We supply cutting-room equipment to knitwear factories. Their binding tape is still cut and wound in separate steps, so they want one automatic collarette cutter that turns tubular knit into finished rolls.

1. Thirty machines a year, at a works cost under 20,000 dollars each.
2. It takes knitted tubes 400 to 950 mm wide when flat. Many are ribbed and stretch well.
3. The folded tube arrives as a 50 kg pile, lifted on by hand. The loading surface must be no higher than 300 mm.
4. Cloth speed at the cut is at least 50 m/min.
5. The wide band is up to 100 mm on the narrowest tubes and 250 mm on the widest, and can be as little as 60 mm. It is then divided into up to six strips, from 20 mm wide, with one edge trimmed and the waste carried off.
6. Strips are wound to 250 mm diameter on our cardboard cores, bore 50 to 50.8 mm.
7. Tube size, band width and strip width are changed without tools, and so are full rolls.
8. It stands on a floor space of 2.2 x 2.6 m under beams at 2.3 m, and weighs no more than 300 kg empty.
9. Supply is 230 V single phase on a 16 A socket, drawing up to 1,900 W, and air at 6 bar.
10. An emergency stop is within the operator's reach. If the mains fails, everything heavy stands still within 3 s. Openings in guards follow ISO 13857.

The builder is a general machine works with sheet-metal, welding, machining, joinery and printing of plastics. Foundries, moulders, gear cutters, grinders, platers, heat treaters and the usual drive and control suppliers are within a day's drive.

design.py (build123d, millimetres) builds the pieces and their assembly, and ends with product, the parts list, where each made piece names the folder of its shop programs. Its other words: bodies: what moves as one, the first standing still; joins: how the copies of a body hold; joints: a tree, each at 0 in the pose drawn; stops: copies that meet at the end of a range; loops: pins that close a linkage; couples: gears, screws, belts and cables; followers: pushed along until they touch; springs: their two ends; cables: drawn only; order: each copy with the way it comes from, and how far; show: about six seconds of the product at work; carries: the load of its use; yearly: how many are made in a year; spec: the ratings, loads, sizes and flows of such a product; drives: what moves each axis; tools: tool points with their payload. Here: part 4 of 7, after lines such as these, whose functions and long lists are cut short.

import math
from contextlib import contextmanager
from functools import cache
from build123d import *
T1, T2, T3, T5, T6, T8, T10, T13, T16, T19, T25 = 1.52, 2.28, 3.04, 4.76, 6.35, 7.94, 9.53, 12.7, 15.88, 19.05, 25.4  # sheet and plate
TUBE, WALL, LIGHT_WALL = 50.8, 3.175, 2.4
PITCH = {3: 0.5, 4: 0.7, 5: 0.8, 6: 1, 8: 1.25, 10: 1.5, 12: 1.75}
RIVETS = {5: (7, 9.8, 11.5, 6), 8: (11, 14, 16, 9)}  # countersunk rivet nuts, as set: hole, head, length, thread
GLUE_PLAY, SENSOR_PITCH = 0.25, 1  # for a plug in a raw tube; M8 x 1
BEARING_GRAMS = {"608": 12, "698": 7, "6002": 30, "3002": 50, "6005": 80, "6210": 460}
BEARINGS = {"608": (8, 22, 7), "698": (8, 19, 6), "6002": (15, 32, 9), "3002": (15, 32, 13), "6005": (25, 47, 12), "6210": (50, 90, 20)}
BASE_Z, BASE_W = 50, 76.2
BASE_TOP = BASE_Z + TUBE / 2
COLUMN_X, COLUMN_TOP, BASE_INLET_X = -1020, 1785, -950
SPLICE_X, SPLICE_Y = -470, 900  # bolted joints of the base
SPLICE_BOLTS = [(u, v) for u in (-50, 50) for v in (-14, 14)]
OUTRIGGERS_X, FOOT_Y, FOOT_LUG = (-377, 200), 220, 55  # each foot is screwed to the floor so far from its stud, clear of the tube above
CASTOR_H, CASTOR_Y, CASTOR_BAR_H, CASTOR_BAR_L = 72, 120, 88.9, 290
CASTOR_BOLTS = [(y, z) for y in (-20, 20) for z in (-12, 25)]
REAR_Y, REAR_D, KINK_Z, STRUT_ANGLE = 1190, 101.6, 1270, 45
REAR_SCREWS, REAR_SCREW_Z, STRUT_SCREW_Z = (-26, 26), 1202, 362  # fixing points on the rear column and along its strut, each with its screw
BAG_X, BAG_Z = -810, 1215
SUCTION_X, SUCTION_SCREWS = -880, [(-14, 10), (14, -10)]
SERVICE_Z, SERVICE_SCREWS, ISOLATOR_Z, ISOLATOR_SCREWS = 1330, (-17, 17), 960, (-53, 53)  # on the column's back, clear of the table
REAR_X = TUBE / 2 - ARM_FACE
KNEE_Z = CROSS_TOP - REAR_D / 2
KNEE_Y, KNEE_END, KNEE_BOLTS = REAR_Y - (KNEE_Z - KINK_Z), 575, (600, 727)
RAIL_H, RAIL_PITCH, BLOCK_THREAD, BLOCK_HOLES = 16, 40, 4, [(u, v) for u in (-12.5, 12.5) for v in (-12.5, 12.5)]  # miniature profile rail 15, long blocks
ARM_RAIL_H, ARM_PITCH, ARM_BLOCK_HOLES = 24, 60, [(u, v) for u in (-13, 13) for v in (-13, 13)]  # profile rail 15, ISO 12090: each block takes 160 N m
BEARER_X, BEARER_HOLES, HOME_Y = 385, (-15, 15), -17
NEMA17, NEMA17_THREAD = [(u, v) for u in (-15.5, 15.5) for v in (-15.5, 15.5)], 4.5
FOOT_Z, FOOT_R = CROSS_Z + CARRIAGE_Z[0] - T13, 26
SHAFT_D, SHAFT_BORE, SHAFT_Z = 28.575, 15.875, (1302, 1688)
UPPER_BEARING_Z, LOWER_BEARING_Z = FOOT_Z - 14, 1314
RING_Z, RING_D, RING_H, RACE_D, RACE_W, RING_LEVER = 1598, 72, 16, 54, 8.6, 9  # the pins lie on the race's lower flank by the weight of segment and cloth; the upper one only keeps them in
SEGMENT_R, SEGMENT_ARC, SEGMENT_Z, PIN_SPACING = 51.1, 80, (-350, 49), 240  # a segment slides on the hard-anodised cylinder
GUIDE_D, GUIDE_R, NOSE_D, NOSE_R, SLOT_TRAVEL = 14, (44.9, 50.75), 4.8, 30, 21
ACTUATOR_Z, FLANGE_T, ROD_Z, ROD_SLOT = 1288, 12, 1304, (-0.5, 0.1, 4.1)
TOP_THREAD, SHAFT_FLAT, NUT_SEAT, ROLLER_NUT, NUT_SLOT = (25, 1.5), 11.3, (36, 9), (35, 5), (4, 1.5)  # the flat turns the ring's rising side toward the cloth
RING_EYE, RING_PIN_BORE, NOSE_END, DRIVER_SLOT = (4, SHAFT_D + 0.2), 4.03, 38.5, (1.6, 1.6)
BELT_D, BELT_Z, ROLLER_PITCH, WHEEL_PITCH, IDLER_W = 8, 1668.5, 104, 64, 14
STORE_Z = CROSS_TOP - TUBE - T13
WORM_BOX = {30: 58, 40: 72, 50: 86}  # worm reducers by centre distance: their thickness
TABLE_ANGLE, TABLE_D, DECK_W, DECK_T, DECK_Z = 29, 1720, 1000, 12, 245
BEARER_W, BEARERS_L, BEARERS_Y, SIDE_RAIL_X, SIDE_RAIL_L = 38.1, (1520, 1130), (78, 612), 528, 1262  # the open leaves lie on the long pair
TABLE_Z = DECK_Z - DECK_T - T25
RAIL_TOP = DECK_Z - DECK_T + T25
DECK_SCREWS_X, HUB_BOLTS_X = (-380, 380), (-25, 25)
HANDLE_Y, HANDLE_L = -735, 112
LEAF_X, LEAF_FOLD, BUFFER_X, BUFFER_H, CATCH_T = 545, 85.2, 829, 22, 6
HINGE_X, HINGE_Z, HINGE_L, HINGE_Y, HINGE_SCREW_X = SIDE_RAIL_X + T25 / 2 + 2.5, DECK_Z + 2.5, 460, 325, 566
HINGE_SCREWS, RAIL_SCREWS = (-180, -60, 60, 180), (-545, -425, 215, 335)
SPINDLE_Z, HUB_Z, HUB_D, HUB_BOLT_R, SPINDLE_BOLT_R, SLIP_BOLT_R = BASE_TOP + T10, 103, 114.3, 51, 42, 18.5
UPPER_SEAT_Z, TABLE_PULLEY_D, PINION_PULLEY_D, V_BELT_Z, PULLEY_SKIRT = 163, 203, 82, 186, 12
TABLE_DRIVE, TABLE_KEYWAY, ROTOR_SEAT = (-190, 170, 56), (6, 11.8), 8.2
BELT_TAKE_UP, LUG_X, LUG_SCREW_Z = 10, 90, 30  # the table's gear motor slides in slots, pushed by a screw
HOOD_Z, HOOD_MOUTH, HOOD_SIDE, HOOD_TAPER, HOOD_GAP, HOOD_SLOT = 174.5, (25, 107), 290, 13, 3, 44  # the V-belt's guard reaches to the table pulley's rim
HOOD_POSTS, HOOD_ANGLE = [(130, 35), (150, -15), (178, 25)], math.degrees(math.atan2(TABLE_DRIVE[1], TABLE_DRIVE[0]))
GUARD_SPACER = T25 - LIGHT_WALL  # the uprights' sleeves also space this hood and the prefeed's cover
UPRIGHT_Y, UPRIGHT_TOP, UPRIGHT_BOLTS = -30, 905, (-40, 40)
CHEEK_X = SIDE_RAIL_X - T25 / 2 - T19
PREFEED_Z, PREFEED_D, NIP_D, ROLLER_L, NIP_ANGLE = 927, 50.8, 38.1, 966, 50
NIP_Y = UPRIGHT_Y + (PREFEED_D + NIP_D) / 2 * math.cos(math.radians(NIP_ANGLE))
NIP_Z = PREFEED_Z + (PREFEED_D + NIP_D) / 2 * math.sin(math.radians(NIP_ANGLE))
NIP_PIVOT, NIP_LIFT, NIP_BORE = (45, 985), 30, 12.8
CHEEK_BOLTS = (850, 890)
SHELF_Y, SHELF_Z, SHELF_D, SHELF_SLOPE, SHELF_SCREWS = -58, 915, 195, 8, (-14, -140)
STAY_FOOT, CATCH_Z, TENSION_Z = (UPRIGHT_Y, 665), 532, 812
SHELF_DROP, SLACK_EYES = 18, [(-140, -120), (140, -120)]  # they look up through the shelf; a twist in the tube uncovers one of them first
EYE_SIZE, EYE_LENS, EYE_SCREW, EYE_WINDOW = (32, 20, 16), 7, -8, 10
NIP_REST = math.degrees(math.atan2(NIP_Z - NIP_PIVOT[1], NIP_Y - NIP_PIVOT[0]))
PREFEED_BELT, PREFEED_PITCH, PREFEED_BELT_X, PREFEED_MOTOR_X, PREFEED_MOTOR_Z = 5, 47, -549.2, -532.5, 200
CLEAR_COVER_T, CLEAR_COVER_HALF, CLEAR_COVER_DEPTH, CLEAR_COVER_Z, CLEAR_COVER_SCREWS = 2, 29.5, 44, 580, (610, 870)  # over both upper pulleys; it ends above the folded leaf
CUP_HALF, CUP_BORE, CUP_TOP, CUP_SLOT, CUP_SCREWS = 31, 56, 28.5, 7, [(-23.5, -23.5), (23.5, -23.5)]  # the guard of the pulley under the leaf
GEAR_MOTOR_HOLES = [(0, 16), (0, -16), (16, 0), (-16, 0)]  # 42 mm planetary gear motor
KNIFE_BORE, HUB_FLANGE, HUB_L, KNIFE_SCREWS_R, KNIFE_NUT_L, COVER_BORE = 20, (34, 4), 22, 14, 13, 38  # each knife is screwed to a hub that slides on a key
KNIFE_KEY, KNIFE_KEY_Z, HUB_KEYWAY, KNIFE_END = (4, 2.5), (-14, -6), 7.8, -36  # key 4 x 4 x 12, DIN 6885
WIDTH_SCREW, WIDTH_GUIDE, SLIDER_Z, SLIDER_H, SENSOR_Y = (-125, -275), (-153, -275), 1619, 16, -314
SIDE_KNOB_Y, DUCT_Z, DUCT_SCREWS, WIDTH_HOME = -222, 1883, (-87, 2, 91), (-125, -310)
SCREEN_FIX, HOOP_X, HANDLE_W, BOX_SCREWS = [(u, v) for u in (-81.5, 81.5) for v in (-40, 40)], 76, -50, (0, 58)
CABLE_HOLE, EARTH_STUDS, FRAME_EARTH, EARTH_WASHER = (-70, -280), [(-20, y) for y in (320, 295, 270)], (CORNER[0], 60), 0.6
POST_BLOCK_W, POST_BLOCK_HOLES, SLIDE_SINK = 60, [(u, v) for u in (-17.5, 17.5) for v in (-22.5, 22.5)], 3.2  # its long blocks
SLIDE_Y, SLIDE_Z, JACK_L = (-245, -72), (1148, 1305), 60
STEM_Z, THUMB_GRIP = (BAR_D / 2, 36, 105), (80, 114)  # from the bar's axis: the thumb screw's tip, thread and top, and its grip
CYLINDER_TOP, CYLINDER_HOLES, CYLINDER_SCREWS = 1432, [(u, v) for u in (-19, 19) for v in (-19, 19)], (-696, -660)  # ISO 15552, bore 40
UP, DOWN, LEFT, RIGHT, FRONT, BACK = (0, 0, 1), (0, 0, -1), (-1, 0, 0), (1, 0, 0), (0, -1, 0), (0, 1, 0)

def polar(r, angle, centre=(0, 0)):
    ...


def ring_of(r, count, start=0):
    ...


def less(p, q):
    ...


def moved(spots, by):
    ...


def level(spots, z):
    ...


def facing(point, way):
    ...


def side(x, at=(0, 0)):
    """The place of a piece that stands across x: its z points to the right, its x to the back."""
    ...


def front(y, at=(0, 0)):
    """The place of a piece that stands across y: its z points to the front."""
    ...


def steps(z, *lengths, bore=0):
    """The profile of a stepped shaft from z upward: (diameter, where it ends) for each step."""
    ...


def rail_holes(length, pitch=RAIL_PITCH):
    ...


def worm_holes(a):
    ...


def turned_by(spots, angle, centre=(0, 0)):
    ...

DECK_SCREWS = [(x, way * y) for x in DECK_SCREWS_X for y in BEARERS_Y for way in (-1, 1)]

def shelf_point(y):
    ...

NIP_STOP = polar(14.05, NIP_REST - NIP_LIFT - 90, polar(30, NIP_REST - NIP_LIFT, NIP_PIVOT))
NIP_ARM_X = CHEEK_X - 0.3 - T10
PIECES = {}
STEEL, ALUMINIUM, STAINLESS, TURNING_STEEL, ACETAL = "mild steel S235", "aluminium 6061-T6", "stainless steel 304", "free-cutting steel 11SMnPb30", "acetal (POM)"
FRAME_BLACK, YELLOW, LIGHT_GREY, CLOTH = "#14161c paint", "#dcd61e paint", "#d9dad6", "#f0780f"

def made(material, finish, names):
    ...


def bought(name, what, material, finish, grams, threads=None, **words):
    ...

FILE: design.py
def stud(d, start, end, pitch=None):
    return [{"male": True, "d": d, "pitch": pitch or PITCH[d], "from": [0, 0, start], "to": [0, 0, end]}]


def tapped(d, way, spots, depth, pitch=None):
    return [{"male": False, "d": d, "pitch": pitch or PITCH[d], "from": list(p), "to": list(Vector(p) - depth * Vector(way))} for p in spots]


made(STEEL, FRAME_BLACK, "Base beam, Link beam, Rear beam, Rear link, Splice plate, Outrigger, Column, Castor bar, Bag arm, Rear column, Rear strut, Knee, Top arm, Idler bracket, Arm cap, Cross arm, Rear arm, Post, Post foot")
made(STEEL, FRAME_BLACK, "Spindle plate, Drive plate, Tension lug, Guard post, End bearer, Hub bearer, Side rail, Prefeed motor plate")
made(STEEL, FRAME_BLACK, "Panel strap")
made(STEEL, YELLOW, "Upright, Upright foot")
made(STEEL, "#a9abad paint", "Pendant back plate, Pendant shelf, Pendant pivot, Upper arm tube, Sloping arm tube, Lower arm tube, Arm neck, Pendant link, Pendant mount")
made(STEEL, "blackened steel", "Fork cheek, Tapped fork cheek, Fork bridge, Bar lever")
made(TURNING_STEEL, "blackened steel", "Spindle, Roller shaft, Roller nut, Control rod, Knife hub, Knife gear, Knife pinion")
made(TURNING_STEEL, "zinc steel", "Roller stub, Nip axle, Nip pivot, Knife shaft, Knife nut, Width guide, Tie rod, Knife bar, Thumb screw, Spring cap, Winder spindle, Winder shaft")
made("steel C45", "steel", "Follower pin")
made("steel C45", "zinc steel", "Guide roller")
made("bearing steel 100Cr6", "steel", "Anvil roller")
made("tool steel O1", "steel", "Main knife, Crush disc")
made("spring steel", "steel", "Knife spring, Side spring")
made("phosphor bronze", "phosphor bronze", "Tilting ring, Guide pin, Nip bush, Disc bush")
made(ALUMINIUM, "aluminium", "Spindle cap, Hub, Table pulley, Motor pulley, Prefeed roller, Prefeed pulley, Nip roller, Nip arm, Shelf stay, Carriage, Screw bearer, Stepper plate, Foot plate, Left foot plate, Rear foot plate")
made(ALUMINIUM, "aluminium", "Store plate, Idler, Belt guide, Drive pulley, Guide rail, Rod clamp, Stop clamp, Actuator flange, Riser, Head plate, Front wall, Rear wall, Knife block, Knife tube, Knife motor plate, Feeler bar, Rod block, Hairpin clamp")
made(ALUMINIUM, "aluminium", "Slitter beam, Tie bar, Left side plate, Right side plate, Anvil pulley, Bearing cap, Eye bracket, Latch boss, Bar crank, Cylinder bracket, Holder")
made(ALUMINIUM, "black paint", "Cheek, Roller pulley, Roller cap, Slide plate, Winder arm")
made(ALUMINIUM, "black anodised aluminium", "Slotted cylinder")
made("aluminium 5052-H32", "aluminium", "Segment")
made("aluminium 5052-H32", LIGHT_GREY + " paint", "Pendant face, Knob box lid")
made(STAINLESS, "stainless steel", "Shelf, Guide rod, Left panel, Right panel, Lid, Inner shield, Outer shield, Long feeler, Short feeler, Band guide, Turning bar, Pendant hoop, Belt guard, Table belt hood, Table belt floor, Nozzle")
made(ACETAL, "white plastic", "Knife guard, Knife cover, Knife skirt, Width slider, Friction disc")
made("rubber", "black rubber", "Segment cover")
made("plywood", "#3a2f2c paint", "Deck, Right leaf, Left leaf")
made("PC", "clear", "Clear screen, Prefeed cover")
made("PA12", LIGHT_GREY + " plastic", "Pendant case, Knob box")
made("PA12", "black plastic", "Roller guard, Rear roller guard, Left roller guard, Moving idler guard, Corner idler guard, Store guard, Prefeed motor guard, Cord tube")
made("FR4", "green plastic", "Interface board")

PIECES["Roller nut"]["threads"] = tapped(25, UP, [(0, 0, ROLLER_NUT[1])], ROLLER_NUT[1], 1.5)
PIECES["Roller shaft"]["threads"] = stud(24, SHAFT_Z[0] - RING_Z, LOWER_BEARING_Z - 1.5 - RING_Z, 1.5) + stud(25, FOOT_Z + 3 - RING_Z, SHAFT_Z[1] - RING_Z, 1.5)
PIECES["Actuator flange"]["threads"] = tapped(24, UP, [(0, 0, LOWER_BEARING_Z - ACTUATOR_Z)], 12.5, 1.5)
PIECES["Guide pin"]["threads"] = tapped(6, UP, [(0, 0, GUIDE_R[1])], GUIDE_R[1] - GUIDE_R[0] + 3)
PIECES["Follower pin"]["threads"] = stud(6, NOSE_END, SEGMENT_R + T3)
PIECES["Knife shaft"]["threads"] = stud(12, KNIFE_END, -22.6)
PIECES["Knife nut"]["threads"] = tapped(12, UP, [(0, 0, 0)], KNIFE_NUT_L)
PIECES["Thumb screw"]["threads"] = stud(5, STEM_Z[0], STEM_Z[1] - 1.5)
PIECES["Width guide"]["threads"] = stud(8, 1.8, 9, SENSOR_PITCH)
PIECES["Head plate"]["threads"] = tapped(8, UP, level([WIDTH_GUIDE, WIDTH_HOME], T10), T10, SENSOR_PITCH)
PIECES["Screw bearer"]["threads"] = tapped(8, UP, [(HOME_Y, 0, T13)], T13, SENSOR_PITCH)

TABLE_MOTOR = "worm gear motor size 40, 10:1, IEC 71, 230 V three-phase 0.37 kW 1400 rpm, with encoder and spring brake 24 V 2.5 N m"
MAIN_MOTOR = "worm gear motor size 50, 5:1, IEC 80, 230 V three-phase 0.75 kW 1400 rpm, with encoder"
ANVIL_MOTOR = "worm gear motor size 30, 7.5:1, hollow output, IEC 63, 230 V three-phase 0.25 kW 2800 rpm"
PREFEED_MOTOR, KNIFE_MOTOR = "planetary gear motor 42 mm, 24 V 45 W, 110 rpm, 2.7 N m", "planetary gear motor 42 mm, 24 V 45 W, 420 rpm, 0.8 N m"
SPREAD_MOTOR, WIDTH_MOTOR = "stepper motor NEMA 23, 24 V 3 A, 3 N m", "stepper motor NEMA 17, 24 V 1.2 A, with lead screw Tr8 x 2 and nut"
STROKE_MOTOR, AIR_CYLINDER = "captive linear stepper actuator NEMA 17, 24 V 0.7 A, 200 N", "air cylinder ISO 15552, bore 40, stroke 25, with rod clevis"
RAIL, MITRE_BOX, SLIP_RING, HINGE = "miniature profile rail 15 with runner blocks", "four-way mitre gearbox 1:1", "capsule slip ring, 12 ways of 2 A", "weld-on hinge 460"
RIGHT_HAND, LEFT_HAND = "lead screw Tr16 x 4 right hand, ends machined, with flange nut", "lead screw Tr16 x 4 left hand, ends machined, with flange nut"
TOUCH_PANEL, STOP, RESET = "touch panel 7 inch, 24 V 6 W", "emergency stop button 22.5, two normally closed contacts", "lit push button 22.5, green, 24 V"
ARM_GUIDE = "profile rail 15 with runner block 34 x 24, static load 24 kN, static moments 160 N m"
POST_GUIDE = "wide miniature profile rail 15 (42 x 9.5) with long runner blocks, static load 13 kN, static moment about the rail 300 N m"
SUCTION_VALVE = "solenoid valve 2/2 with throttle, normally shut, G1/4, 24 V 3 W"
TABLE_KEY = (V_BELT_Z - 22 - TABLE_DRIVE[2], V_BELT_Z + 8 - TABLE_DRIVE[2])
MAIN_KEY = (BELT_Z - 21 - STORE_Z - T13, BELT_Z + 9 - STORE_Z - T13)
GEAR_MOTOR_THREADS, NEMA17_THREADS = tapped(4, UP, level(GEAR_MOTOR_HOLES, 0), 8), tapped(3, UP, level(NEMA17, 0), NEMA17_THREAD)

bought("Levelling foot", "levelling foot 50, M10, with lug for a floor screw M8", "steel", "zinc steel", 160, stud(10, 19, 88))
bought("Castor", "twin wheel castor 50, stem M10", "PA6", "#8c8f92 plastic", 120, stud(10, CASTOR_H, CASTOR_H + 15))
bought("Square plug", "tube plug 50.8 x 50.8", "HDPE", "black plastic", 10)
bought("Beam plug", "tube plug 76.2 x 50.8", "HDPE", "black plastic", 14)
bought("Arm plug", "tube plug 88.9 x 50.8", "HDPE", "black plastic", 16)
bought("Rail plug", "tube plug 25.4 x 25.4", "HDPE", "black plastic", 3)
bought("Bearer plug", "tube plug 38.1 x 25.4", "HDPE", "black plastic", 4)
bought("Upright plug", "tube plug 50.8 x 25.4", "HDPE", "black plastic", 5)
bought("Venturi", "air conveyor 38, 6 bar", "aluminium", "aluminium", 260, stud(38, -14, 0, 1.5))
bought("Venturi nut", "lock nut M38 x 1.5", "aluminium", "aluminium", 8, tapped(38, UP, [(0, 0, 4)], 4, 1.5))
bought("Waste bag", "filter bag 20 litres with draw cord", "fabric", "#12307f fabric", 180)
bought("Hose cuff", "soft hose cuff, bore 36 for spigots of 38", "rubber", "white plastic", 25)
bought("Valve", "solenoid valve 5/2, two coils, stays where it was put, G1/8, 24 V 3 W", "aluminium", "aluminium", 250)
bought("Suction valve", SUCTION_VALVE, "aluminium", "aluminium", 170)
bought("Suction knob", SUCTION_VALVE, "PA6", "#1f5fc0 plastic", 8)
bought("Service unit", "air service unit G1/4: lockable shut-off, filter-regulator with gauge, soft-start dump valve 24 V 3 W", "aluminium", "aluminium", 650)
bought("Table reducer", TABLE_MOTOR, "aluminium", "aluminium", 2000)
bought("Table motor", TABLE_MOTOR, "aluminium", "black paint", 7500)
bought("Table drive shaft", TABLE_MOTOR, "steel", "steel", 600)
bought("Table belt", "link V-belt, section SPZ, 960 long", "rubber", "black rubber", 70)
bought("Slip ring", SLIP_RING, "ABS", "black plastic", 20)
bought("Slip ring rotor", SLIP_RING, "ABS", "black plastic", 5)
bought("Fixed hinge leaf", HINGE, "steel", FRAME_BLACK, 100)
bought("Moving hinge leaf", HINGE, "steel", FRAME_BLACK, 140)
bought("Handle", "bridge handle 112, M6", "PA6", "black plastic", 45, tapped(6, DOWN, [(-HANDLE_L / 2, 0, 0), (HANDLE_L / 2, 0, 0)], 14))
bought("Buffer", "door buffer with steel core and face, M5", "ABS", "white plastic", 18, tapped(5, DOWN, [(0, 0, 0)], 12))
bought("Catch", "neodymium pot magnet 20 x 6, 140 N, M5", "steel", "zinc steel", 16, stud(5, -12, 0))
bought("Prefeed motor", PREFEED_MOTOR, "steel", "steel", 620, GEAR_MOTOR_THREADS)
bought("Prefeed motor shaft", PREFEED_MOTOR, "steel", "steel", 20)
bought("Prefeed belt", "round belt 5, polyurethane 85 A, welded 10 % short", "TPU", "#2a62c9 plastic", 40)
bought("Bush 10", "flanged bush 10 x 12 x 12", "sintered bronze", "bronze", 4)
bought("Bush 12", "flanged bush 12 x 14 x 17", "sintered bronze", "bronze", 6)
bought("Photo eye", "photo sensor with background suppression, range set from 20 to 300, 24 V PNP", "ABS", "black plastic", 25, tapped(4, DOWN, [(EYE_SCREW, 0, 0)], EYE_SIZE[2]))
bought("Spacer 3", "spacer sleeve 8.2 x 12 x 3.6", "steel", "zinc steel", 2)
bought("Spacer 5", "spacer sleeve 8.2 x 12 x 5", "steel", "zinc steel", 2)
bought("Spacer 7", "spacer sleeve 8.2 x 12 x 7.3", "steel", "zinc steel", 3)
bought("Spacer 9", "spacer sleeve 8.2 x 12 x 9.5", "steel", "zinc steel", 4)
bought("Spacer 11", "spacer sleeve 8.2 x 12 x 11.4", "steel", "zinc steel", 5)
bought("Spacer 14", "spacer sleeve 8.2 x 16 x 14.3", "steel", "zinc steel", 16)
bought("Spacer 37", "spacer sleeve 5.3 x 10 x 37", "aluminium", "aluminium", 6)
bought("Spacer 50", "spacer sleeve 5.3 x 10 x 50", "aluminium", "aluminium", 8)
bought("Sleeve M5x47", "spacer sleeve 5.4 x 8 x 47.6", "steel", "zinc steel", 10)
bought("Sleeve M6x23", "spacer sleeve 6.4 x 10 x 23.0", "steel", "zinc steel", 8)
bought("Sleeve M6x48", "spacer sleeve 6.4 x 10 x 48.4", "steel", "zinc steel", 18)
bought("Sleeve M8x23", "spacer sleeve 8.4 x 12 x 23.0", "steel", "zinc steel", 10)
bought("Sleeve M8x47", "spacer sleeve 8.4 x 12 x 47.6", "steel", "zinc steel", 22)
bought("Sleeve M10x47", "spacer sleeve 10.4 x 16 x 47.6", "steel", "zinc steel", 43)
for m, name, grams in ((5, "Rivet nut", 1.8), (8, "Rivet nut M8", 6)):
    bought(name, f"blind rivet nut M{m}, countersunk head, sheet 1.5 to 4", "steel", "zinc steel", grams, tapped(m, DOWN, [(0, 0, -RIVETS[m][2])], RIVETS[m][3]))
bought("Large washer M3", "large washer ISO 7093 M3, 9 x 0.8", "steel", "zinc steel", 0.35)
bought("Large washer M6", "large washer ISO 7093 M6, 18 x 1.6", "steel", "zinc steel", 2.8)
bought("Thick washer M6", "thick washer DIN 7349 M6, 17 x 3", "steel", "zinc steel", 4.6)
bought("Column tie", "cable tie 4.8 x 370", "PA6", "black plastic", 2)
bought("Arm tie", "cable tie 4.8 x 370", "PA6", "black plastic", 2)
bought("Conduit tie", "cable tie 4.8 x 370", "PA6", "black plastic", 2)
bought("Hose tee", "push-in tee 8", "PA6", "black plastic", 10)
bought("Hole plug", "blind grommet 20", "rubber", "black plastic", 1.5)
bought("Lead grommet", "sleeve grommet 3.3 for a hole of 4.6", "rubber", "black rubber", 0.2)
bought("Cable clip", "P-clip 3.2 for M5", "PA6", "black plastic", 0.5)
bought("Cable bush", "cable bush 20", "PA6", "black plastic", 1)
bought("Board spacer", "spacer sleeve 3.2 x 6 x 8", "PA6", "white plastic", 0.2)
bought("Support washer", "support washer DIN 988 25 x 35 x 2", "steel", "steel", 7)
bought("Knife key", "parallel key DIN 6885 A 4 x 4 x 12", "steel", "steel", 1.4)
bought("Arm rail", ARM_GUIDE, "steel", "steel", 380)
bought("Arm block", ARM_GUIDE, "steel", "steel", 190, tapped(4, UP, level(ARM_BLOCK_HOLES, ARM_RAIL_H), BLOCK_THREAD))
bought("Head rail", RAIL, "steel", "steel", 500)
bought("Post rail", POST_GUIDE, "steel", "steel", 630)
bought("Post block", POST_GUIDE, "steel", "steel", 215, tapped(4, UP, level(POST_BLOCK_HOLES, RAIL_H), BLOCK_THREAD))
bought("Runner block", RAIL, "steel", "steel", 90, tapped(3, UP, level(BLOCK_HOLES, RAIL_H), BLOCK_THREAD))
bought("Mitre gearbox", MITRE_BOX, "aluminium", "aluminium", 520)
bought("Mitre gear", MITRE_BOX, "steel", "steel", 85)
bought("Right-hand screw", RIGHT_HAND, "steel", "steel", 480)
bought("Right-hand nut", RIGHT_HAND, "bronze", "bronze", 40)
bought("Left-hand screw", LEFT_HAND, "steel", "steel", 480)
bought("Left-hand nut", LEFT_HAND, "bronze", "bronze", 40)
bought("Coupling", "clamp coupling 25 x 30, bores 10 and 8", "aluminium", "aluminium", 32)
bought("Spread motor", SPREAD_MOTOR, "steel", "black paint", 1400)
bought("Spread motor shaft", SPREAD_MOTOR, "steel", "steel", 33)
bought("Home switch", "proximity switch M8 x 1, 2 mm on any metal, 24 V PNP", "brass", "chrome", 15, stud(8, -12, 14, SENSOR_PITCH))
bought("Switch nut", "lock nut M8 x 1", "brass", "chrome", 3, tapped(8, UP, [(0, 0, 4)], 4, SENSOR_PITCH))
bought("Stroke actuator", STROKE_MOTOR, "steel", "black paint", 240, NEMA17_THREADS)
bought("Stroke plunger", STROKE_MOTOR, "steel", "steel", 8, stud(4, ROD_Z - ACTUATOR_Z, ROD_Z - ACTUATOR_Z + 8))
bought("Main reducer", MAIN_MOTOR, "aluminium", "aluminium", 3000)
bought("Main motor", MAIN_MOTOR, "aluminium", "black paint", 9600)
bought("Main drive shaft", MAIN_MOTOR, "steel", "steel", 900)
bought("Main belt", "round belt 8, polyurethane 85 A, welded 10 % short", "TPU", "#2f8f4a plastic", 220)
bought("Serrated washer", "serrated washer DIN 6798 A 5.3", "spring steel", "zinc steel", 0.3)
bought("Earth terminal", "ring terminal M5, 2.5 mm2", "copper", "copper", 1)
bought("Clamp lever", "clamping lever M6 x 16", "zinc", "black paint", 35, stud(6, -16, 0))
bought("Stop knob", "star knob 40, M8 x 25", "PA6", "black plastic", 30, stud(8, -25, 0))
bought("Side knob", "star knob 32, M6 x 12", "PA6", "black plastic", 15, stud(6, -12, 0))
bought("Hairpin knob", "knurled knob 18, M5 x 12", "PA6", "black plastic", 5, stud(5, -12, 0))
bought("Jack knob", "star knob 50, M10 x 60", "PA6", "black plastic", 70, stud(10, -JACK_L, 0))
bought("Thumb grip", "push-on grip 11 x 34 for a stem of 6.35", "PA6", "#c0281e plastic", 3)
bought("Spring knob", "push-on knob 16 for a cap screw M5", "PA6", "#1f5fc0 plastic", 2)
bought("Crank grip", "fixed handle 18 x 50, M5", "PA6", "black plastic", 18, stud(5, -6, 0))
bought("Knife motor", KNIFE_MOTOR, "steel", "steel", 600, GEAR_MOTOR_THREADS)
bought("Knife motor shaft", KNIFE_MOTOR, "steel", "steel", 20)
bought("Width motor", WIDTH_MOTOR, "steel", "black paint", 230, NEMA17_THREADS)
bought("Width screw", WIDTH_MOTOR, "steel", "steel", 130)
bought("Width nut", WIDTH_MOTOR, "brass", "brass", 11)
bought("Edge sensor", "optical edge sensor, 24 V, 0 to 10 V out, with coiled PUR cord 3.2, 128 closed, 510 drawn out", "ABS", "white plastic", 60, tapped(4, UP, [(0, 0, 0)], 16))
bought("Inverter", "frequency inverter 230 V 0.75 kW with safe torque off, encoder input, brake chopper and brake relay", "ABS", "#30343a plastic", 900)
bought("Power supply", "enclosed power supply 230 V to 24 V 20 A", "aluminium", "aluminium", 1300)
bought("Controller", "PLC 24 V, 24 inputs, 4 analogue inputs, 16 outputs, RS-485 to inverters and drivers", "ABS", "#596068 plastic", 500)
bought("Safety relay", "safety relay 24 V, two channels, with instant contacts and contacts that open 2 s later, 6 A", "ABS", "#e5c414 plastic", 320)
bought("Contactor", "contactor 20 A at 24 V DC, with mirror contact, coil 24 V 3 W", "ABS", "#596068 plastic", 200)
bought("Braking resistor", "braking resistor 200 ohm 60 W in a metal case", "aluminium", "aluminium", 110)
bought("Mains filter", "mains filter 230 V 16 A", "steel", "zinc steel", 320)
bought("Circuit breaker", "circuit breaker 230 V, two poles, C16", "ABS", "white plastic", 230)
bought("Stepper driver", "stepper driver, three axes, 24 V, 3 A each, RS-485", "aluminium", "black paint", 380)
bought("Motor driver", "DC motor driver, two channels, 24 V 5 A", "aluminium", "black paint", 240)
bought("Fuse block", "fuse block 24 V, six ways, 1 to 16 A", "PA6", "grey plastic", 120)
bought("Fan", "fan 80 x 25, 24 V 2 W", "ABS", "black plastic", 80)
bought("Fan filter", "fan filter 80 with washable mat", "ABS", "black plastic", 15)
bought("Isolator", "enclosed rotary isolator 230 V 20 A, two poles, lockable", "ABS", "grey plastic", 260)
bought("Selector", "rotary control 22.5 with potentiometer 10k", "ABS", "black plastic", 35, stud(22, -16, 0, 1))
bought("Button nut", "panel nut M22 x 1", "PA6", "black plastic", 2, tapped(22, UP, [(0, 0, 4)], 4, 1))
bought("Gland", "cable gland M20, 6 to 12", "PA6", "black plastic", 12, stud(20, -9, 0, 1.5))
bought("Gland nut", "lock nut M20 x 1.5", "PA6", "black plastic", 2, tapped(20, UP, [(0, 0, 4)], 4, 1.5))
bought("Conduit fitting", "conduit fitting M25 with cable grip", "PA6", "black plastic", 18, stud(25, -15, 0, 1.5))
bought("Conduit nut", "lock nut M25 x 1.5", "PA6", "black plastic", 3, tapped(25, UP, [(0, 0, 4)], 4, 1.5))
bought("Cable duct", "wiring duct 25 x 25", "PVC", "grey plastic", 70)
bought("Touch panel", TOUCH_PANEL, "ABS", "#8f9496 plastic", 520, tapped(3, DOWN, level(SCREEN_FIX, 0), 6))
bought("Display", TOUCH_PANEL, "glass", "#c7d3e2 plastic", 40)
bought("Stop button", STOP, "ABS", "#e5c414 plastic", 50, stud(22, -12, 0, 1))
bought("Stop cap", STOP, "ABS", "#d0281e plastic", 10)
bought("Reset button", RESET, "zinc", "chrome", 40, stud(22, -12, 0, 1))
bought("Reset cap", RESET, "PC", "#22c08a plastic", 2)
bought("Run button", "double push button 22.5, start and stop, 24 V", "ABS", "#8fb58a plastic", 50, stud(22, -12, 0, 1))
bought("Jog button", "push button 22.5, 24 V", "ABS", "black plastic", 35, stud(22, -12, 0, 1))
bought("Anvil reducer", ANVIL_MOTOR, "aluminium", "aluminium", 1500)
bought("Anvil motor", ANVIL_MOTOR, "aluminium", "black paint", 4300)
bought("Anvil drive hub", ANVIL_MOTOR, "steel", "steel", 150)
bought("Slip clutch", "adjustable winding clutch with pulley, to 2 N m, for continuous slip of 70 W, bore 14", "steel", "black paint", 900, tapped(6, BACK, [(0, 22.5, -40)], 15.5))
bought("Winder belt", "round belt 8, polyester 55 D, to 80 degrees, welded 3 % short", "TPU", "#2f8f4a plastic", 50)
bought("Core grip", "hollow D-profile 8 x 8, EPDM 60 A", "rubber", "black rubber", 10)
bought("Bar bearing", "oval flange bearing 25.4, plain", "zinc", "zinc steel", 170)
bought("Collar", "shaft collar DIN 705, bore 25.4", "steel", "zinc steel", 70, tapped(6, RIGHT, [(20, 0, 6)], 7.3))
bought("Air cylinder", AIR_CYLINDER, "aluminium", "aluminium", 750, tapped(6, UP, level(CYLINDER_HOLES, 0), 16))
bought("Piston rod", AIR_CYLINDER, "steel", "steel", 280)
bought("Fabric pile", "tubular knit, folded", "fabric", CLOTH + " fabric", 5000, prop=True)
bought("Fabric slack", "tubular knit, gathered", "fabric", CLOTH + " fabric", 400, prop=True)
bought("Fabric roll", "roll of band on its cardboard core", "fabric", CLOTH + " fabric", 110, prop=True)


# ================================================================ how it goes together
# Set screws, follower pins and all screws in what turns or shakes go in with thread locker; races, slots, gears and lead screws are greased.
PLACES, BODIES, ORDER = {}, {"frame": []}, [[]]
JOINS, JOINTS, STOPS, LOOPS, COUPLES, FOLLOWERS, SPRINGS, DRIVES = [], [], [], [], [], [], [], []
STANDARD = {"ISO4762": "Cap screw", "ISO7380": "Button screw", "ISO10642": "Countersunk screw", "ISO4026": "Set screw", "TAPPING": "Tapping screw",
            "ISO2338": "Dowel", "ISO4032": "Nut", "ISO4035": "Thin nut", "ISO7040": "Lock nut", "NYLON": "Nylon washer"}


def standard(what):
    kind, size = what.split()
    PIECES[name := f"{STANDARD[kind]} {size}"] = {"bought": what}
    return name


def copies(name, piece):
    return [place * piece for place in PLACES[name]]


def join(how, first, *others):
    JOINS.extend([other, first, how] for other in others)


def couple(follows, drive, follower, driver, **words):
    COUPLES.append({"follows": follows.body, "drive": drive.body, "between": [follower, driver], **words})


def stop(link, at, *between):
    STOPS.append({"joint": link.body, "at": at, "between": list(between)})


def drive(link, fixed, moving, rated, peak, speed, **words):
    DRIVES.append({"joint": link.body, "by": [fixed, moving], "rated": rated, "peak": peak, "speed": speed, **words})


class Link:
    """A body of the machine, with the frame in which its pieces are placed."""

    def __init__(self, body, frame=Location()):
        self.body, self.frame = body, frame

    def at(self, place):
        return Link(self.body, self.frame * place)

    def point(self, p):
        return [round(v, 4) for v in (self.frame * Pos(p)).position]

    def way(self, v):
        return [round(c, 6) for c in ((self.frame * Pos(v)).position - self.frame.position).normalized()]

    def joint(self, name, kind, at, axis, **words):
        JOINTS.append({"name": name, "type": kind, "on": self.body, "moves": name, "at": self.point(at), "axis": self.way(axis), **words})
        return Link(name, self.frame)

    def add(self, name, place=Location()):
        PLACES.setdefault(name, []).append(self.frame * place)
        BODIES.setdefault(self.body, []).append(copy := f"{name}-{len(PLACES[name])}")
        return copy

    def step(self, names, way, travel=60):
        """Puts copies on, from one way or along a path of several moves."""
        if isinstance(way, list):
            ORDER[-1].append({"put": names, "path": [[round(c * Vector(move).length, 3) for c in self.way(move)] for move in way]})
        else:
            ORDER[-1].append({"put": names, "from": self.way(way), "travel": travel})
        return names

    def fit(self, name, place=Location(), way=UP, travel=60):
        return self.step([self.add(name, place)], way, travel)[0]

    def fit_all(self, name, places, way=UP, travel=60):
        return self.step([self.add(name, place) for place in places], way, travel)

    def wind(self, name, place):
        ORDER[-1].append({"put": [copy := self.add(name, place)], "in_place": "wound"})
        return copy

    def screws(self, what, way, spots, spare=2):
        """The spots are where the heads bear, and the heads look along way."""
        return self.fit_all(standard(what), [facing(p, way) for p in spots], way, float(what.split("x")[1]) + spare)

    def sleeves(self, m, way, spots, length):
        """Into a tube, flush with the face that looks along way."""
        self.fit_all(f"Sleeve M{m}x{int(length)}", [facing(Vector(p) - length * Vector(way), way) for p in spots], way, length + 2)

    def bolts(self, what, way, spots, grip, sleeves=(0, 0)):
        """The sleeves' lengths are those under the head and under the nut."""
        back = tuple(-Vector(way))
        for length, out, depth in zip(sleeves, (way, back), (0, grip)):
            if length:
                self.sleeves(int(what.split("M")[1].split("x")[0]), out, [Vector(p) - depth * Vector(way) for p in spots], length)
        self.screws(what, way, spots)
        self.fit_all(standard("ISO4032 " + what.split()[1].split("x")[0]), [facing(Vector(p) - grip * Vector(way), back) for p in spots], back, 22)

    def rivet_nuts(self, tube, way, spots, m=5, name="Rivet nut"):
        join("crimp", tube, *self.fit_all(name, [facing(p, way) for p in spots], way, RIVETS[m][2] + 2))

    def washed_screws(self, what, way, spots, t):
        """Each on a large washer of thickness t."""
        self.fit_all("Large washer " + what.split()[1].split("x")[0], [facing(p, way) for p in spots], way, 30)
        self.screws(what, way, [Vector(p) + t * Vector(way) for p in spots])

    def set_screw(self, what, angle, tip, z):
        """Radial to the frame's z, its tip at the radius given."""
        self.screws(what, (*polar(1, angle), 0), [(*polar(tip + float(what.split("x")[1]), angle), z)])

    def dowel(self, size, start, way):
        return self.fit(standard("ISO2338 " + size), facing(start, way), way, float(size.split("x")[1]) + 15)

    def plug(self, name, tube, end, way, wide):
        join("press", tube, self.fit(name, Plane(end, x_dir=wide, z_dir=way).location, way, 12))

    def panel_part(self, name, at, t, nut="Button nut"):
        part = self.fit(name, Pos(*at), UP)
        self.fit(nut, Pos(*at, -t - 4), DOWN, 46)
        return part

    def earth_stud(self):
        self.fit("Serrated washer")
        self.fit("Earth terminal", Pos(0, 0, EARTH_WASHER))
        self.screws("ISO4762 M5x10", UP, [(0, 0, EARTH_WASHER + 0.8)])

    @contextmanager
    def bench(self, name, way=UP, travel=100):
        """What is built aside, and then put on as one."""
        ORDER.append([])
        yield
        steps = ORDER.pop()
        ORDER[-1].append({"group": name, "steps": steps})
        self.step(["@" + name], way, travel)


def bearing(size, shaft, seat, place, way, travel=40):
    """Both links share a frame. Gives the inner and the outer ring."""
    for ring, share in (("inner", 1 / 3), ("outer", 2 / 3)):
        PIECES[f"Bearing {size} {ring}"] = {"bought": "ball bearing {}-2RS {} x {} x {}".format(size, *BEARINGS[size]), "material": "steel", "finish": "steel", "grams": round(share * BEARING_GRAMS[size], 1)}
    return shaft.step([shaft.add(f"Bearing {size} inner", place), seat.add(f"Bearing {size} outer", place)], way, travel)


def seat_rings(rings, shaft, seat):
    join("press", shaft, rings[0])
    join("press", seat, rings[1])


def worm_drive(name, fixed, turning, a, box_side, bolt, output, neck=0):
    """Bolts a worm gear motor to the face z = 0 of the fixed link's frame."""
    motor_place = Plane((1.8 * a, -a, neck + WORM_BOX[a] / 2), x_dir=Vector(box_side).cross(Vector(RIGHT)), z_dir=RIGHT).location
    unit = fixed.step([fixed.add(name + " reducer"), fixed.add(name + " motor", motor_place), turning.add(output)], UP, 110)
    fixed.screws(bolt, UP, level(worm_holes(a), neck + WORM_BOX[a]), 45)
    return unit[1:]


def idler(name, fixed, spacer, length, screw, piece="Idler", nut_grip=0):
    """A free pulley on the origin of the link's frame; its post stands toward +z."""
    wheel = fixed.joint(name, "hinge", (0, 0, 0), UP)
    with fixed.bench(name, DOWN, 20):
        pulley = wheel.fit(piece)
        inner, outer = bearing("608", fixed, wheel, Pos(0, 0, -3.5), DOWN, 15)
        fixed.fit(spacer, Pos(0, 0, 3.5), UP, 15)
    join("press", pulley, outer)
    if nut_grip:
        fixed.bolts(screw, DOWN, [(0, 0, -3.5)], 7 + length + nut_grip, (0, nut_grip - LIGHT_WALL))
    else:
        fixed.screws(screw, DOWN, [(0, 0, -3.5)], 20)
    return wheel, pulley


def rail(name, fixed, length, runners):
    """Screws a rail to the face z = 0 and runs its blocks on from the +x end; runners are (link, x)."""
    fixed.fit(name, travel=20)
    fixed.screws("ISO4762 M3x10", UP, [(x, 0, 5.5) for x in rail_holes(length)])
    for link, x in runners:
        Link(link.body, fixed.frame).fit("Runner block", Pos(x, 0, 0), RIGHT, length / 2 - x + 32)


frame = Link("frame")
MIDDLE = (0, 0, 0)


def build_base():
    beam = frame.fit("Base beam", Pos(0, 0, BASE_Z))
    rear = frame.fit("Rear beam", Pos(REAR_X, 0, BASE_Z), BACK)
    join("weld", beam, rear, frame.fit("Splice plate", side(SPLICE_X, (0, BASE_Z)), LEFT), frame.fit("Spindle plate", Pos(0, 0, BASE_TOP)),
         seat := frame.fit("Drive plate", Pos(TABLE_DRIVE) * Pos(0, 0, -T10), BACK))
    join("weld", seat, frame.fit("Tension lug", Pos(TABLE_DRIVE) * side(LUG_X)), *[frame.fit("Guard post", Pos(*at, TABLE_DRIVE[2])) for at in turned_by(HOOD_POSTS, HOOD_ANGLE)])
    join("weld", rear, frame.fit("Splice plate", front(SPLICE_Y, (REAR_X, BASE_Z)), BACK))
    for x in OUTRIGGERS_X:
        for turn_by in (0, 180):
            leg = frame.at(Pos(x, 0, 0) * Rot(0, 0, turn_by))
            join("weld", beam, outrigger := leg.fit("Outrigger", Pos(0, 0, BASE_Z), BACK))
            with leg.bench(f"foot {x} {turn_by}", DOWN, 70):
                leg.fit("Levelling foot", Pos(0, FOOT_Y, 0))
                leg.fit(standard("ISO4035 M10"), Pos(0, FOOT_Y, BASE_Z - TUBE / 2 - 5), UP, 72)
            leg.plug("Square plug", outrigger, (0, FOOT_Y + 25, BASE_Z), BACK, RIGHT)
    frame.plug("Cable bush", beam, (0, 0, BASE_TOP), UP, RIGHT)
    frame.plug("Beam plug", beam, (OUTRIGGERS_X[1] + TUBE / 2, 0, BASE_Z), RIGHT, BACK)

def equip_column(column, beam):
    """Castors, trim suction, air service unit and isolator."""
    frame.plug("Cable bush", beam, (BASE_INLET_X, 0, BASE_TOP), UP, RIGHT)
    frame.plug("Beam plug", column, (COLUMN_X, 0, COLUMN_TOP), UP, BACK)
    foot = frame.at(Pos(COLUMN_X - TUBE, 0, CASTOR_H + CASTOR_BAR_H / 2))
    bar = foot.fit("Castor bar", way=LEFT)
    foot.bolts("ISO4762 M8x110", LEFT, [(-TUBE / 2, *at) for at in CASTOR_BOLTS], 2 * TUBE, (TUBE - WALL, TUBE - WALL))
    frame.fit_all("Castor", [Pos(COLUMN_X - TUBE, y, 0) for y in (-CASTOR_Y, CASTOR_Y)], DOWN, 20)
    for way in (FRONT, BACK):
        frame.fit(standard("ISO4032 M10"), Pos(COLUMN_X - TUBE, way[1] * CASTOR_Y, CASTOR_H + WALL), [(0, 0, 14), (0, 50 * way[1], 0)])
        foot.plug("Arm plug", bar, Vector(way) * CASTOR_BAR_L / 2, way, UP)
    venturi = frame.at(Pos(BAG_X, 0, BAG_Z + T6)).panel_part("Venturi", (0, 0), T6, "Venturi nut")
    join("tie", venturi, frame.fit("Waste bag", Pos(BAG_X, 0, BAG_Z + T6 - 34), DOWN, 20))
    join("press", venturi, frame.fit("Hose cuff", Pos(BAG_X, 0, BAG_Z + T6 + 40), UP, 25))
    valve = frame.at(Pos(SUCTION_X, 0, BAG_Z + T6))
    join("press", *valve.step([valve.add("Suction valve"), valve.add("Suction knob", facing((0, -21, 20), FRONT))], UP))
    valve.screws("ISO4762 M4x40", UP, level(SUCTION_SCREWS, 34))
    for name, z, what, spots in (("Service unit", SERVICE_Z, "ISO4762 M4x45", [(u, 0, 40) for u in SERVICE_SCREWS]), ("Isolator", ISOLATOR_Z, "ISO4762 M4x10", [(0, v, 4) for v in ISOLATOR_SCREWS])):
        seat = frame.at(Plane((COLUMN_X, BASE_W / 2, z), x_dir=LEFT, z_dir=BACK).location)
        seat.fit(name)
        seat.screws(what, UP, spots)


def build_rear_column():
    with frame.bench("rear column", BACK):
        beam = frame.fit("Rear link", Pos(REAR_X, 0, BASE_Z))
        column = frame.fit("Rear column", Pos(REAR_X, REAR_Y, 0))
        join("weld", beam, column, frame.fit("Splice plate", front(SPLICE_Y + T10, (REAR_X, BASE_Z)), FRONT))
        strut = Pos(REAR_X, REAR_Y, KINK_Z) * Rot(STRUT_ANGLE, 0, 0)
        join("weld", frame.fit("Rear strut", strut), column, frame.fit("Knee", Pos(REAR_X, KNEE_Y, KNEE_Z) * Rot(90, 0, 0), FRONT))
        for tube, place, z in ((column, Pos(REAR_X, REAR_Y, 0), REAR_SCREW_Z), ("Rear strut-1", strut, STRUT_SCREW_Z)):
            frame.at(place).rivet_nuts(tube, RIGHT, spots := [(TUBE / 2, y, z) for y in REAR_SCREWS], 8, "Rivet nut M8")
            frame.at(place).screws("ISO4762 M8x20", RIGHT, spots)
        with frame.bench("rear foot", DOWN, 70):
            frame.fit("Levelling foot", Pos(REAR_X, REAR_Y, 0) * Rot(0, 0, 90))
            frame.fit(standard("ISO4035 M10"), Pos(REAR_X, REAR_Y, BASE_Z - TUBE / 2 - 5), UP, 72)
        frame.plug("Beam plug", beam, (REAR_X, REAR_Y + REAR_D / 2 + 10, BASE_Z), BACK, RIGHT)
    frame.bolts("ISO4762 M8x30", BACK, [(REAR_X + u, SPLICE_Y + T10, BASE_Z + v) for u, v in SPLICE_BOLTS], 2 * T10)


PREFEED_WHEELS = [((UPRIGHT_Y, z), PREFEED_PITCH / 2) for z in (PREFEED_MOTOR_Z, PREFEED_Z)]


def build_table():
    table = frame.joint("table", "hinge", MIDDLE, UP)
    spindle = frame.fit("Spindle", Pos(0, 0, SPINDLE_Z))
    frame.screws("ISO4762 M8x16", UP, level(ring_of(SPINDLE_BOLT_R, 4, 45), SPINDLE_Z + 8))
    lower = bearing("6210", frame, table, Pos(0, 0, HUB_Z), UP, 90)
    table = table.at(Rot(0, 0, TABLE_ANGLE))
    hub = table.fit("Hub", Pos(0, 0, HUB_Z), UP, 90)
    for rings in (lower, bearing("6210", frame, table, Pos(0, 0, UPPER_SEAT_Z), UP)):
        seat_rings(rings, spindle, hub)
    ring_z = UPPER_SEAT_Z + 20 + T5
    frame.fit("Spindle cap", Pos(0, 0, ring_z - T5))
    _, rotor = frame.step([frame.add("Slip ring", Pos(0, 0, ring_z)), table.add("Slip ring rotor", Pos(0, 0, ring_z - 19.5))], UP)
    frame.screws("ISO4762 M4x16", UP, level(ring_of(SLIP_BOLT_R, 3), ring_z + 2.4))
    join("glue", pulley := table.fit("Table pulley", Pos(0, 0, TABLE_Z - T19)), rotor)
    table.screws("ISO4762 M6x25", UP, level(ring_of(HUB_BOLT_R, 6), TABLE_Z - 6.5))

    seat = frame.at(Pos(TABLE_DRIVE) * Rot(0, 0, 90))
    output = seat.joint("table drive", "hinge", MIDDLE, UP)
    motor, shaft = worm_drive("Table", seat, output, 40, BACK, "ISO4762 M6x100", "Table drive shaft")
    for name, depth in (("Thick washer M6", T10), (standard("ISO4032 M6"), T10 + 3)):
        seat.fit_all(name, [facing(p, DOWN) for p in level(worm_holes(40), -depth)], DOWN, 20)
    with seat.bench("tension screw", FRONT, 30):
        seat.fit(standard("ISO7380 M8x40"), facing((0, -1.8 * 40 - 40, LUG_SCREW_Z), FRONT), FRONT)
        seat.fit(standard("ISO4032 M8"), facing((0, -LUG_X - T10, LUG_SCREW_Z), FRONT), BACK, 32)
    output = output.at(Pos(0, 0, V_BELT_Z - TABLE_DRIVE[2]))
    guard = frame.at(Pos(0, 0, HOOD_Z) * Rot(0, 0, HOOD_ANGLE))
    guard.fit("Table belt floor")
    pinion = output.fit("Motor pulley")
    output.set_screw("ISO4026 M6x10", 90, 9, -15)
    couple(output, table, pinion, pulley, belt=frame.wind("Table belt", Pos(0, 0, V_BELT_Z)))
    guard.fit_all("Sleeve M6x23", [Pos(*at, T1) for at in HOOD_POSTS])
    guard.fit("Table belt hood", Pos(0, 0, T1 + GUARD_SPACER))
    guard.screws("ISO7380 M5x35", UP, level(HOOD_POSTS, 2 * T1 + GUARD_SPACER))
    drive(table, motor, shaft, 48, 72, 330, brake=True)  # its brake gives 62 N m: the loaded table stops from full speed in 2.2 s

    leaves = {}
    with table.bench("table frame"):
        rails = [table.fit("Side rail", Pos(SIDE_RAIL_X, 0, RAIL_TOP - T25 / 2))]
        bearers = [table.fit(name, Pos(0, way * y, TABLE_Z + T25 / 2), DOWN) for name, y in zip(("Hub bearer", "End bearer"), BEARERS_Y) for way in (-1, 1)]
        rails.append(table.fit("Side rail", Pos(-SIDE_RAIL_X, 0, RAIL_TOP - T25 / 2)))
        bracket = table.at(Plane((PREFEED_MOTOR_X, UPRIGHT_Y, PREFEED_MOTOR_Z), x_dir=FRONT, z_dir=LEFT).location)
        join("weld", rails[1], bracket.fit("Prefeed motor plate", way=FRONT))
        for tube, name, turn_by in zip(rails, ("right", "left"), (0, 180)):
            join("weld", tube, *bearers)
            half = table.at(Rot(0, 0, turn_by))
            leaves[name] = half.joint(name + " leaf", "hinge", (HINGE_X, 0, HINGE_Z), FRONT, range=[0, LEAF_FOLD], holds_by="hand")  # folded, it is held by the catch's magnet
            for y in (-HINGE_Y, HINGE_Y):
                place = front(y, (HINGE_X, HINGE_Z))
                join("weld", tube, half.step([half.add("Fixed hinge leaf", place), leaves[name].add("Moving hinge leaf", place)], RIGHT)[0])
            for way in (FRONT, BACK):
                half.plug("Rail plug", tube, (SIDE_RAIL_X, way[1] * SIDE_RAIL_L / 2, RAIL_TOP - T25 / 2), way, RIGHT)
        for bearer, (y, length) in zip(bearers, [(way * y, length) for y, length in zip(BEARERS_Y, BEARERS_L) for way in (-1, 1)]):
            table.rivet_nuts(bearer, UP, [(x, y, TABLE_Z + T25) for x in DECK_SCREWS_X])
            for way in (LEFT, RIGHT):
                table.plug("Bearer plug", bearer, (way[0] * length / 2, y, TABLE_Z + T25 / 2), way, BACK)
        for k, (name, leaf) in enumerate(leaves.items()):
            buffer_y = UPRIGHT_Y if name == "right" else -UPRIGHT_Y
            stop(leaf, 0, leaf.fit(name.capitalize() + " leaf", Pos(0, 0, DECK_Z - DECK_T), RIGHT), bearers[0])
            leaf.screws("TAPPING 3.5x9.5", UP, [(HINGE_SCREW_X, way * HINGE_Y + y, DECK_Z + 1.2) for way in (-1, 1) for y in HINGE_SCREWS])
            stop(leaf, LEAF_FOLD, leaf.fit("Buffer", Pos(BUFFER_X, buffer_y, DECK_Z)), f"Catch-{k + 1}")
            leaf.screws("ISO7380 M5x20", DOWN, [(BUFFER_X, buffer_y, DECK_Z - DECK_T)])
        output = bracket.joint("prefeed drive", "hinge", MIDDLE, DOWN)
        motor, shaft = bracket.step([bracket.add("Prefeed motor", Rot(0, 0, 45)), output.add("Prefeed motor shaft")], DOWN, 30)
        bracket.screws("ISO10642 M4x10", UP, level(turned_by(GEAR_MOTOR_HOLES, 45), T5))
        pinion = output.fit("Prefeed pulley", Pos(0, 0, PREFEED_MOTOR_X - PREFEED_BELT_X), UP, 16)
        output.set_screw("ISO4026 M4x10", 0, 3, PREFEED_MOTOR_X - PREFEED_BELT_X)
    table.washed_screws("ISO4762 M6x20", UP, [(x, way * BEARERS_Y[0], TABLE_Z + LIGHT_WALL) for x in HUB_BOLTS_X for way in (-1, 1)], 1.6)
    table.screws("ISO7380 M5x12", UP, [(way * SIDE_RAIL_X, y, RAIL_TOP) for way in (-1, 1) for y in RAIL_SCREWS])
    with table.bench("deck"):
        table.fit("Deck", Pos(0, 0, DECK_Z - DECK_T))
        table.fit("Handle", Pos(0, HANDLE_Y, DECK_Z))
        table.screws("ISO7380 M6x20", DOWN, [(x, HANDLE_Y, DECK_Z - DECK_T) for x in (-HANDLE_L / 2, HANDLE_L / 2)])
    table.screws("ISO10642 M5x25", UP, level(DECK_SCREWS, DECK_Z))
    roller, pulley, wheel, tensioner = build_prefeed(table)
    belt = table.wind("Prefeed belt", side(PREFEED_BELT_X))
    bracket.fit("Prefeed motor guard", travel=30)
    bracket.screws("ISO4762 M4x30", UP, level(CUP_SCREWS, CUP_TOP))
    cover = table.at(Plane((-SIDE_RAIL_X - T25 / 2, UPRIGHT_Y, 0), x_dir=FRONT, z_dir=LEFT).location)
    cover.fit_all("Sleeve M6x23", [Pos(0, z, 0) for z in CLEAR_COVER_SCREWS])
    cover.fit("Prefeed cover", Pos(0, PREFEED_Z, GUARD_SPACER))
    cover.screws("ISO7380 M5x35", UP, [(0, z, GUARD_SPACER + CLEAR_COVER_T) for z in CLEAR_COVER_SCREWS])
    couple(output, roller, pinion, pulley, belt=belt)
    couple(wheel, roller, tensioner, pulley, belt=belt)
    drive(roller, motor, shaft, 2.4, 2.7, 660)  # the belt slips above this
    return table


def build_prefeed(table):
    roller = table.joint("prefeed", "hinge", (0, UPRIGHT_Y, PREFEED_Z), RIGHT)
    swing = table.joint("nip lift", "hinge", (0, *NIP_PIVOT), LEFT, range=[0, NIP_LIFT], holds_by="hand")
    nip = swing.joint("nip roller", "hinge", (0, NIP_Y, NIP_Z), RIGHT)
    both = ((1, RIGHT, LEFT), (-1, LEFT, RIGHT))  # sign, outward, inward
    with table.bench("prefeed"):
        tube = roller.fit("Prefeed roller", side(0, (UPRIGHT_Y, PREFEED_Z)))
        stubs = [roller.at(Plane((s * ROLLER_L / 2, UPRIGHT_Y, PREFEED_Z), x_dir=UP, z_dir=out).location) for s, out, _ in both]
        join("glue", tube, *[stub.fit("Roller stub", way=UP, travel=25) for stub in stubs])
        with table.bench("nip", UP):
            upper = nip.fit("Nip roller", side(0, (NIP_Y, NIP_Z)))
            join("glue", upper, *[nip.fit("Nip bush", facing((s * ROLLER_L / 2, NIP_Y, NIP_Z), out), out, 25) for s, out, _ in both])
            swing.fit("Nip axle", side(0, (NIP_Y, NIP_Z)), RIGHT, 990)
            for s, out, _ in both:
                swing.fit("Nip arm", side(s * NIP_ARM_X, NIP_PIVOT) * Rot(0, 0, NIP_REST) * Rot(90 - 90 * s, 0, 0), out)
                swing.screws("ISO10642 M6x20", out, [(s * (NIP_ARM_X + T10), NIP_Y, NIP_Z)])
            table.fit("Nip pivot", side(0, NIP_PIVOT), RIGHT, 1010)
        for s, out, inward in both:
            with table.bench(f"upright {s + 2}", out, 70):
                post = table.at(Pos(s * SIDE_RAIL_X, UPRIGHT_Y, 0) * Rot(0, 0, 90 - 90 * s))
                join("weld", upright := post.fit("Upright"), post.fit("Upright foot", Pos(0, 0, RAIL_TOP), DOWN))
                post.plug("Upright plug", upright, (0, 0, UPRIGHT_TOP), UP, BACK)
                post.rivet_nuts(upright, RIGHT, [(T25 / 2, 0, z) for z in (CATCH_Z, *CLEAR_COVER_SCREWS)])
                post.rivet_nuts(upright, LEFT, [(-T25 / 2, 0, STAY_FOOT[1])])
                post.fit("Catch", facing((T25 / 2, 0, CATCH_Z), RIGHT), RIGHT, 16)
                cheek = table.fit("Cheek", side(s * (CHEEK_X + T19 / 2) - T19 / 2, (UPRIGHT_Y, PREFEED_Z)), inward)
                post.sleeves(6, RIGHT, heads := [(T25 / 2, 0, z) for z in CHEEK_BOLTS], T25 - LIGHT_WALL)
                post.screws("ISO4762 M6x40", RIGHT, heads)
                join("press", cheek, table.fit("Bush 12", facing((s * CHEEK_X, UPRIGHT_Y, PREFEED_Z), inward), inward, 22),
                     table.dowel("6x28", (s * (CHEEK_X + T19), *NIP_STOP), inward))
            table.screws("ISO4762 M6x30", out, [(s * (CHEEK_X + T19), *NIP_PIVOT)])
        shelf = table.at(Pos(0, SHELF_Y, SHELF_Z) * Rot(SHELF_SLOPE, 0, 0))
        shelf.fit("Shelf", way=FRONT)
        shelf.fit_all("Photo eye", [Pos(*at, 0) * Rot(180, 0, 0) for at in SLACK_EYES], DOWN, 20)  # set to 30
        shelf.screws("ISO7380 M4x10", UP, level(moved(SLACK_EYES, (EYE_SCREW, 0)), T1))
        for s, out, inward in both:
            foot = (s * (CHEEK_X + T19 / 2), *STAY_FOOT)
            table.fit("Shelf stay", Plane(foot, x_dir=RIGHT, z_dir=(0, *less(shelf_point(SHELF_SCREWS[1]), STAY_FOOT))).location, FRONT)
            table.screws("ISO7380 M5x30", inward, [(s * CHEEK_X, *STAY_FOOT)])
            shelf.screws("ISO7380 M5x16", inward, [(s * (CHEEK_X - T1), y, -SHELF_DROP) for y in SHELF_SCREWS])
        end = stubs[1].at(Pos(0, 0, -PREFEED_BELT_X - ROLLER_L / 2))
        pulley = end.fit("Prefeed pulley", travel=20)
        end.set_screw("ISO4026 M4x10", 0, 3, 0)
        wheel, tensioner = idler("belt guide", table.at(side(PREFEED_BELT_X, (UPRIGHT_Y, TENSION_Z))), "Spacer 5", 5, "ISO4762 M8x50", "Belt guide", T25)
    for y, bolt, grip in zip(UPRIGHT_BOLTS, ("ISO4762 M6x65", "ISO4762 M6x40"), (T5 + 2 * T25, T5 + T25)):
        table.bolts(bolt, UP, [(s * SIDE_RAIL_X, UPRIGHT_Y + y, RAIL_TOP + T5) for s in (-1, 1)], grip, (0, grip - T5 - LIGHT_WALL))
    stop(swing, NIP_LIFT, "Nip arm-1", "Dowel 6x28-1")
    couple(nip, roller, upper, tube, friction=True)
    return roller, pulley, wheel, tensioner
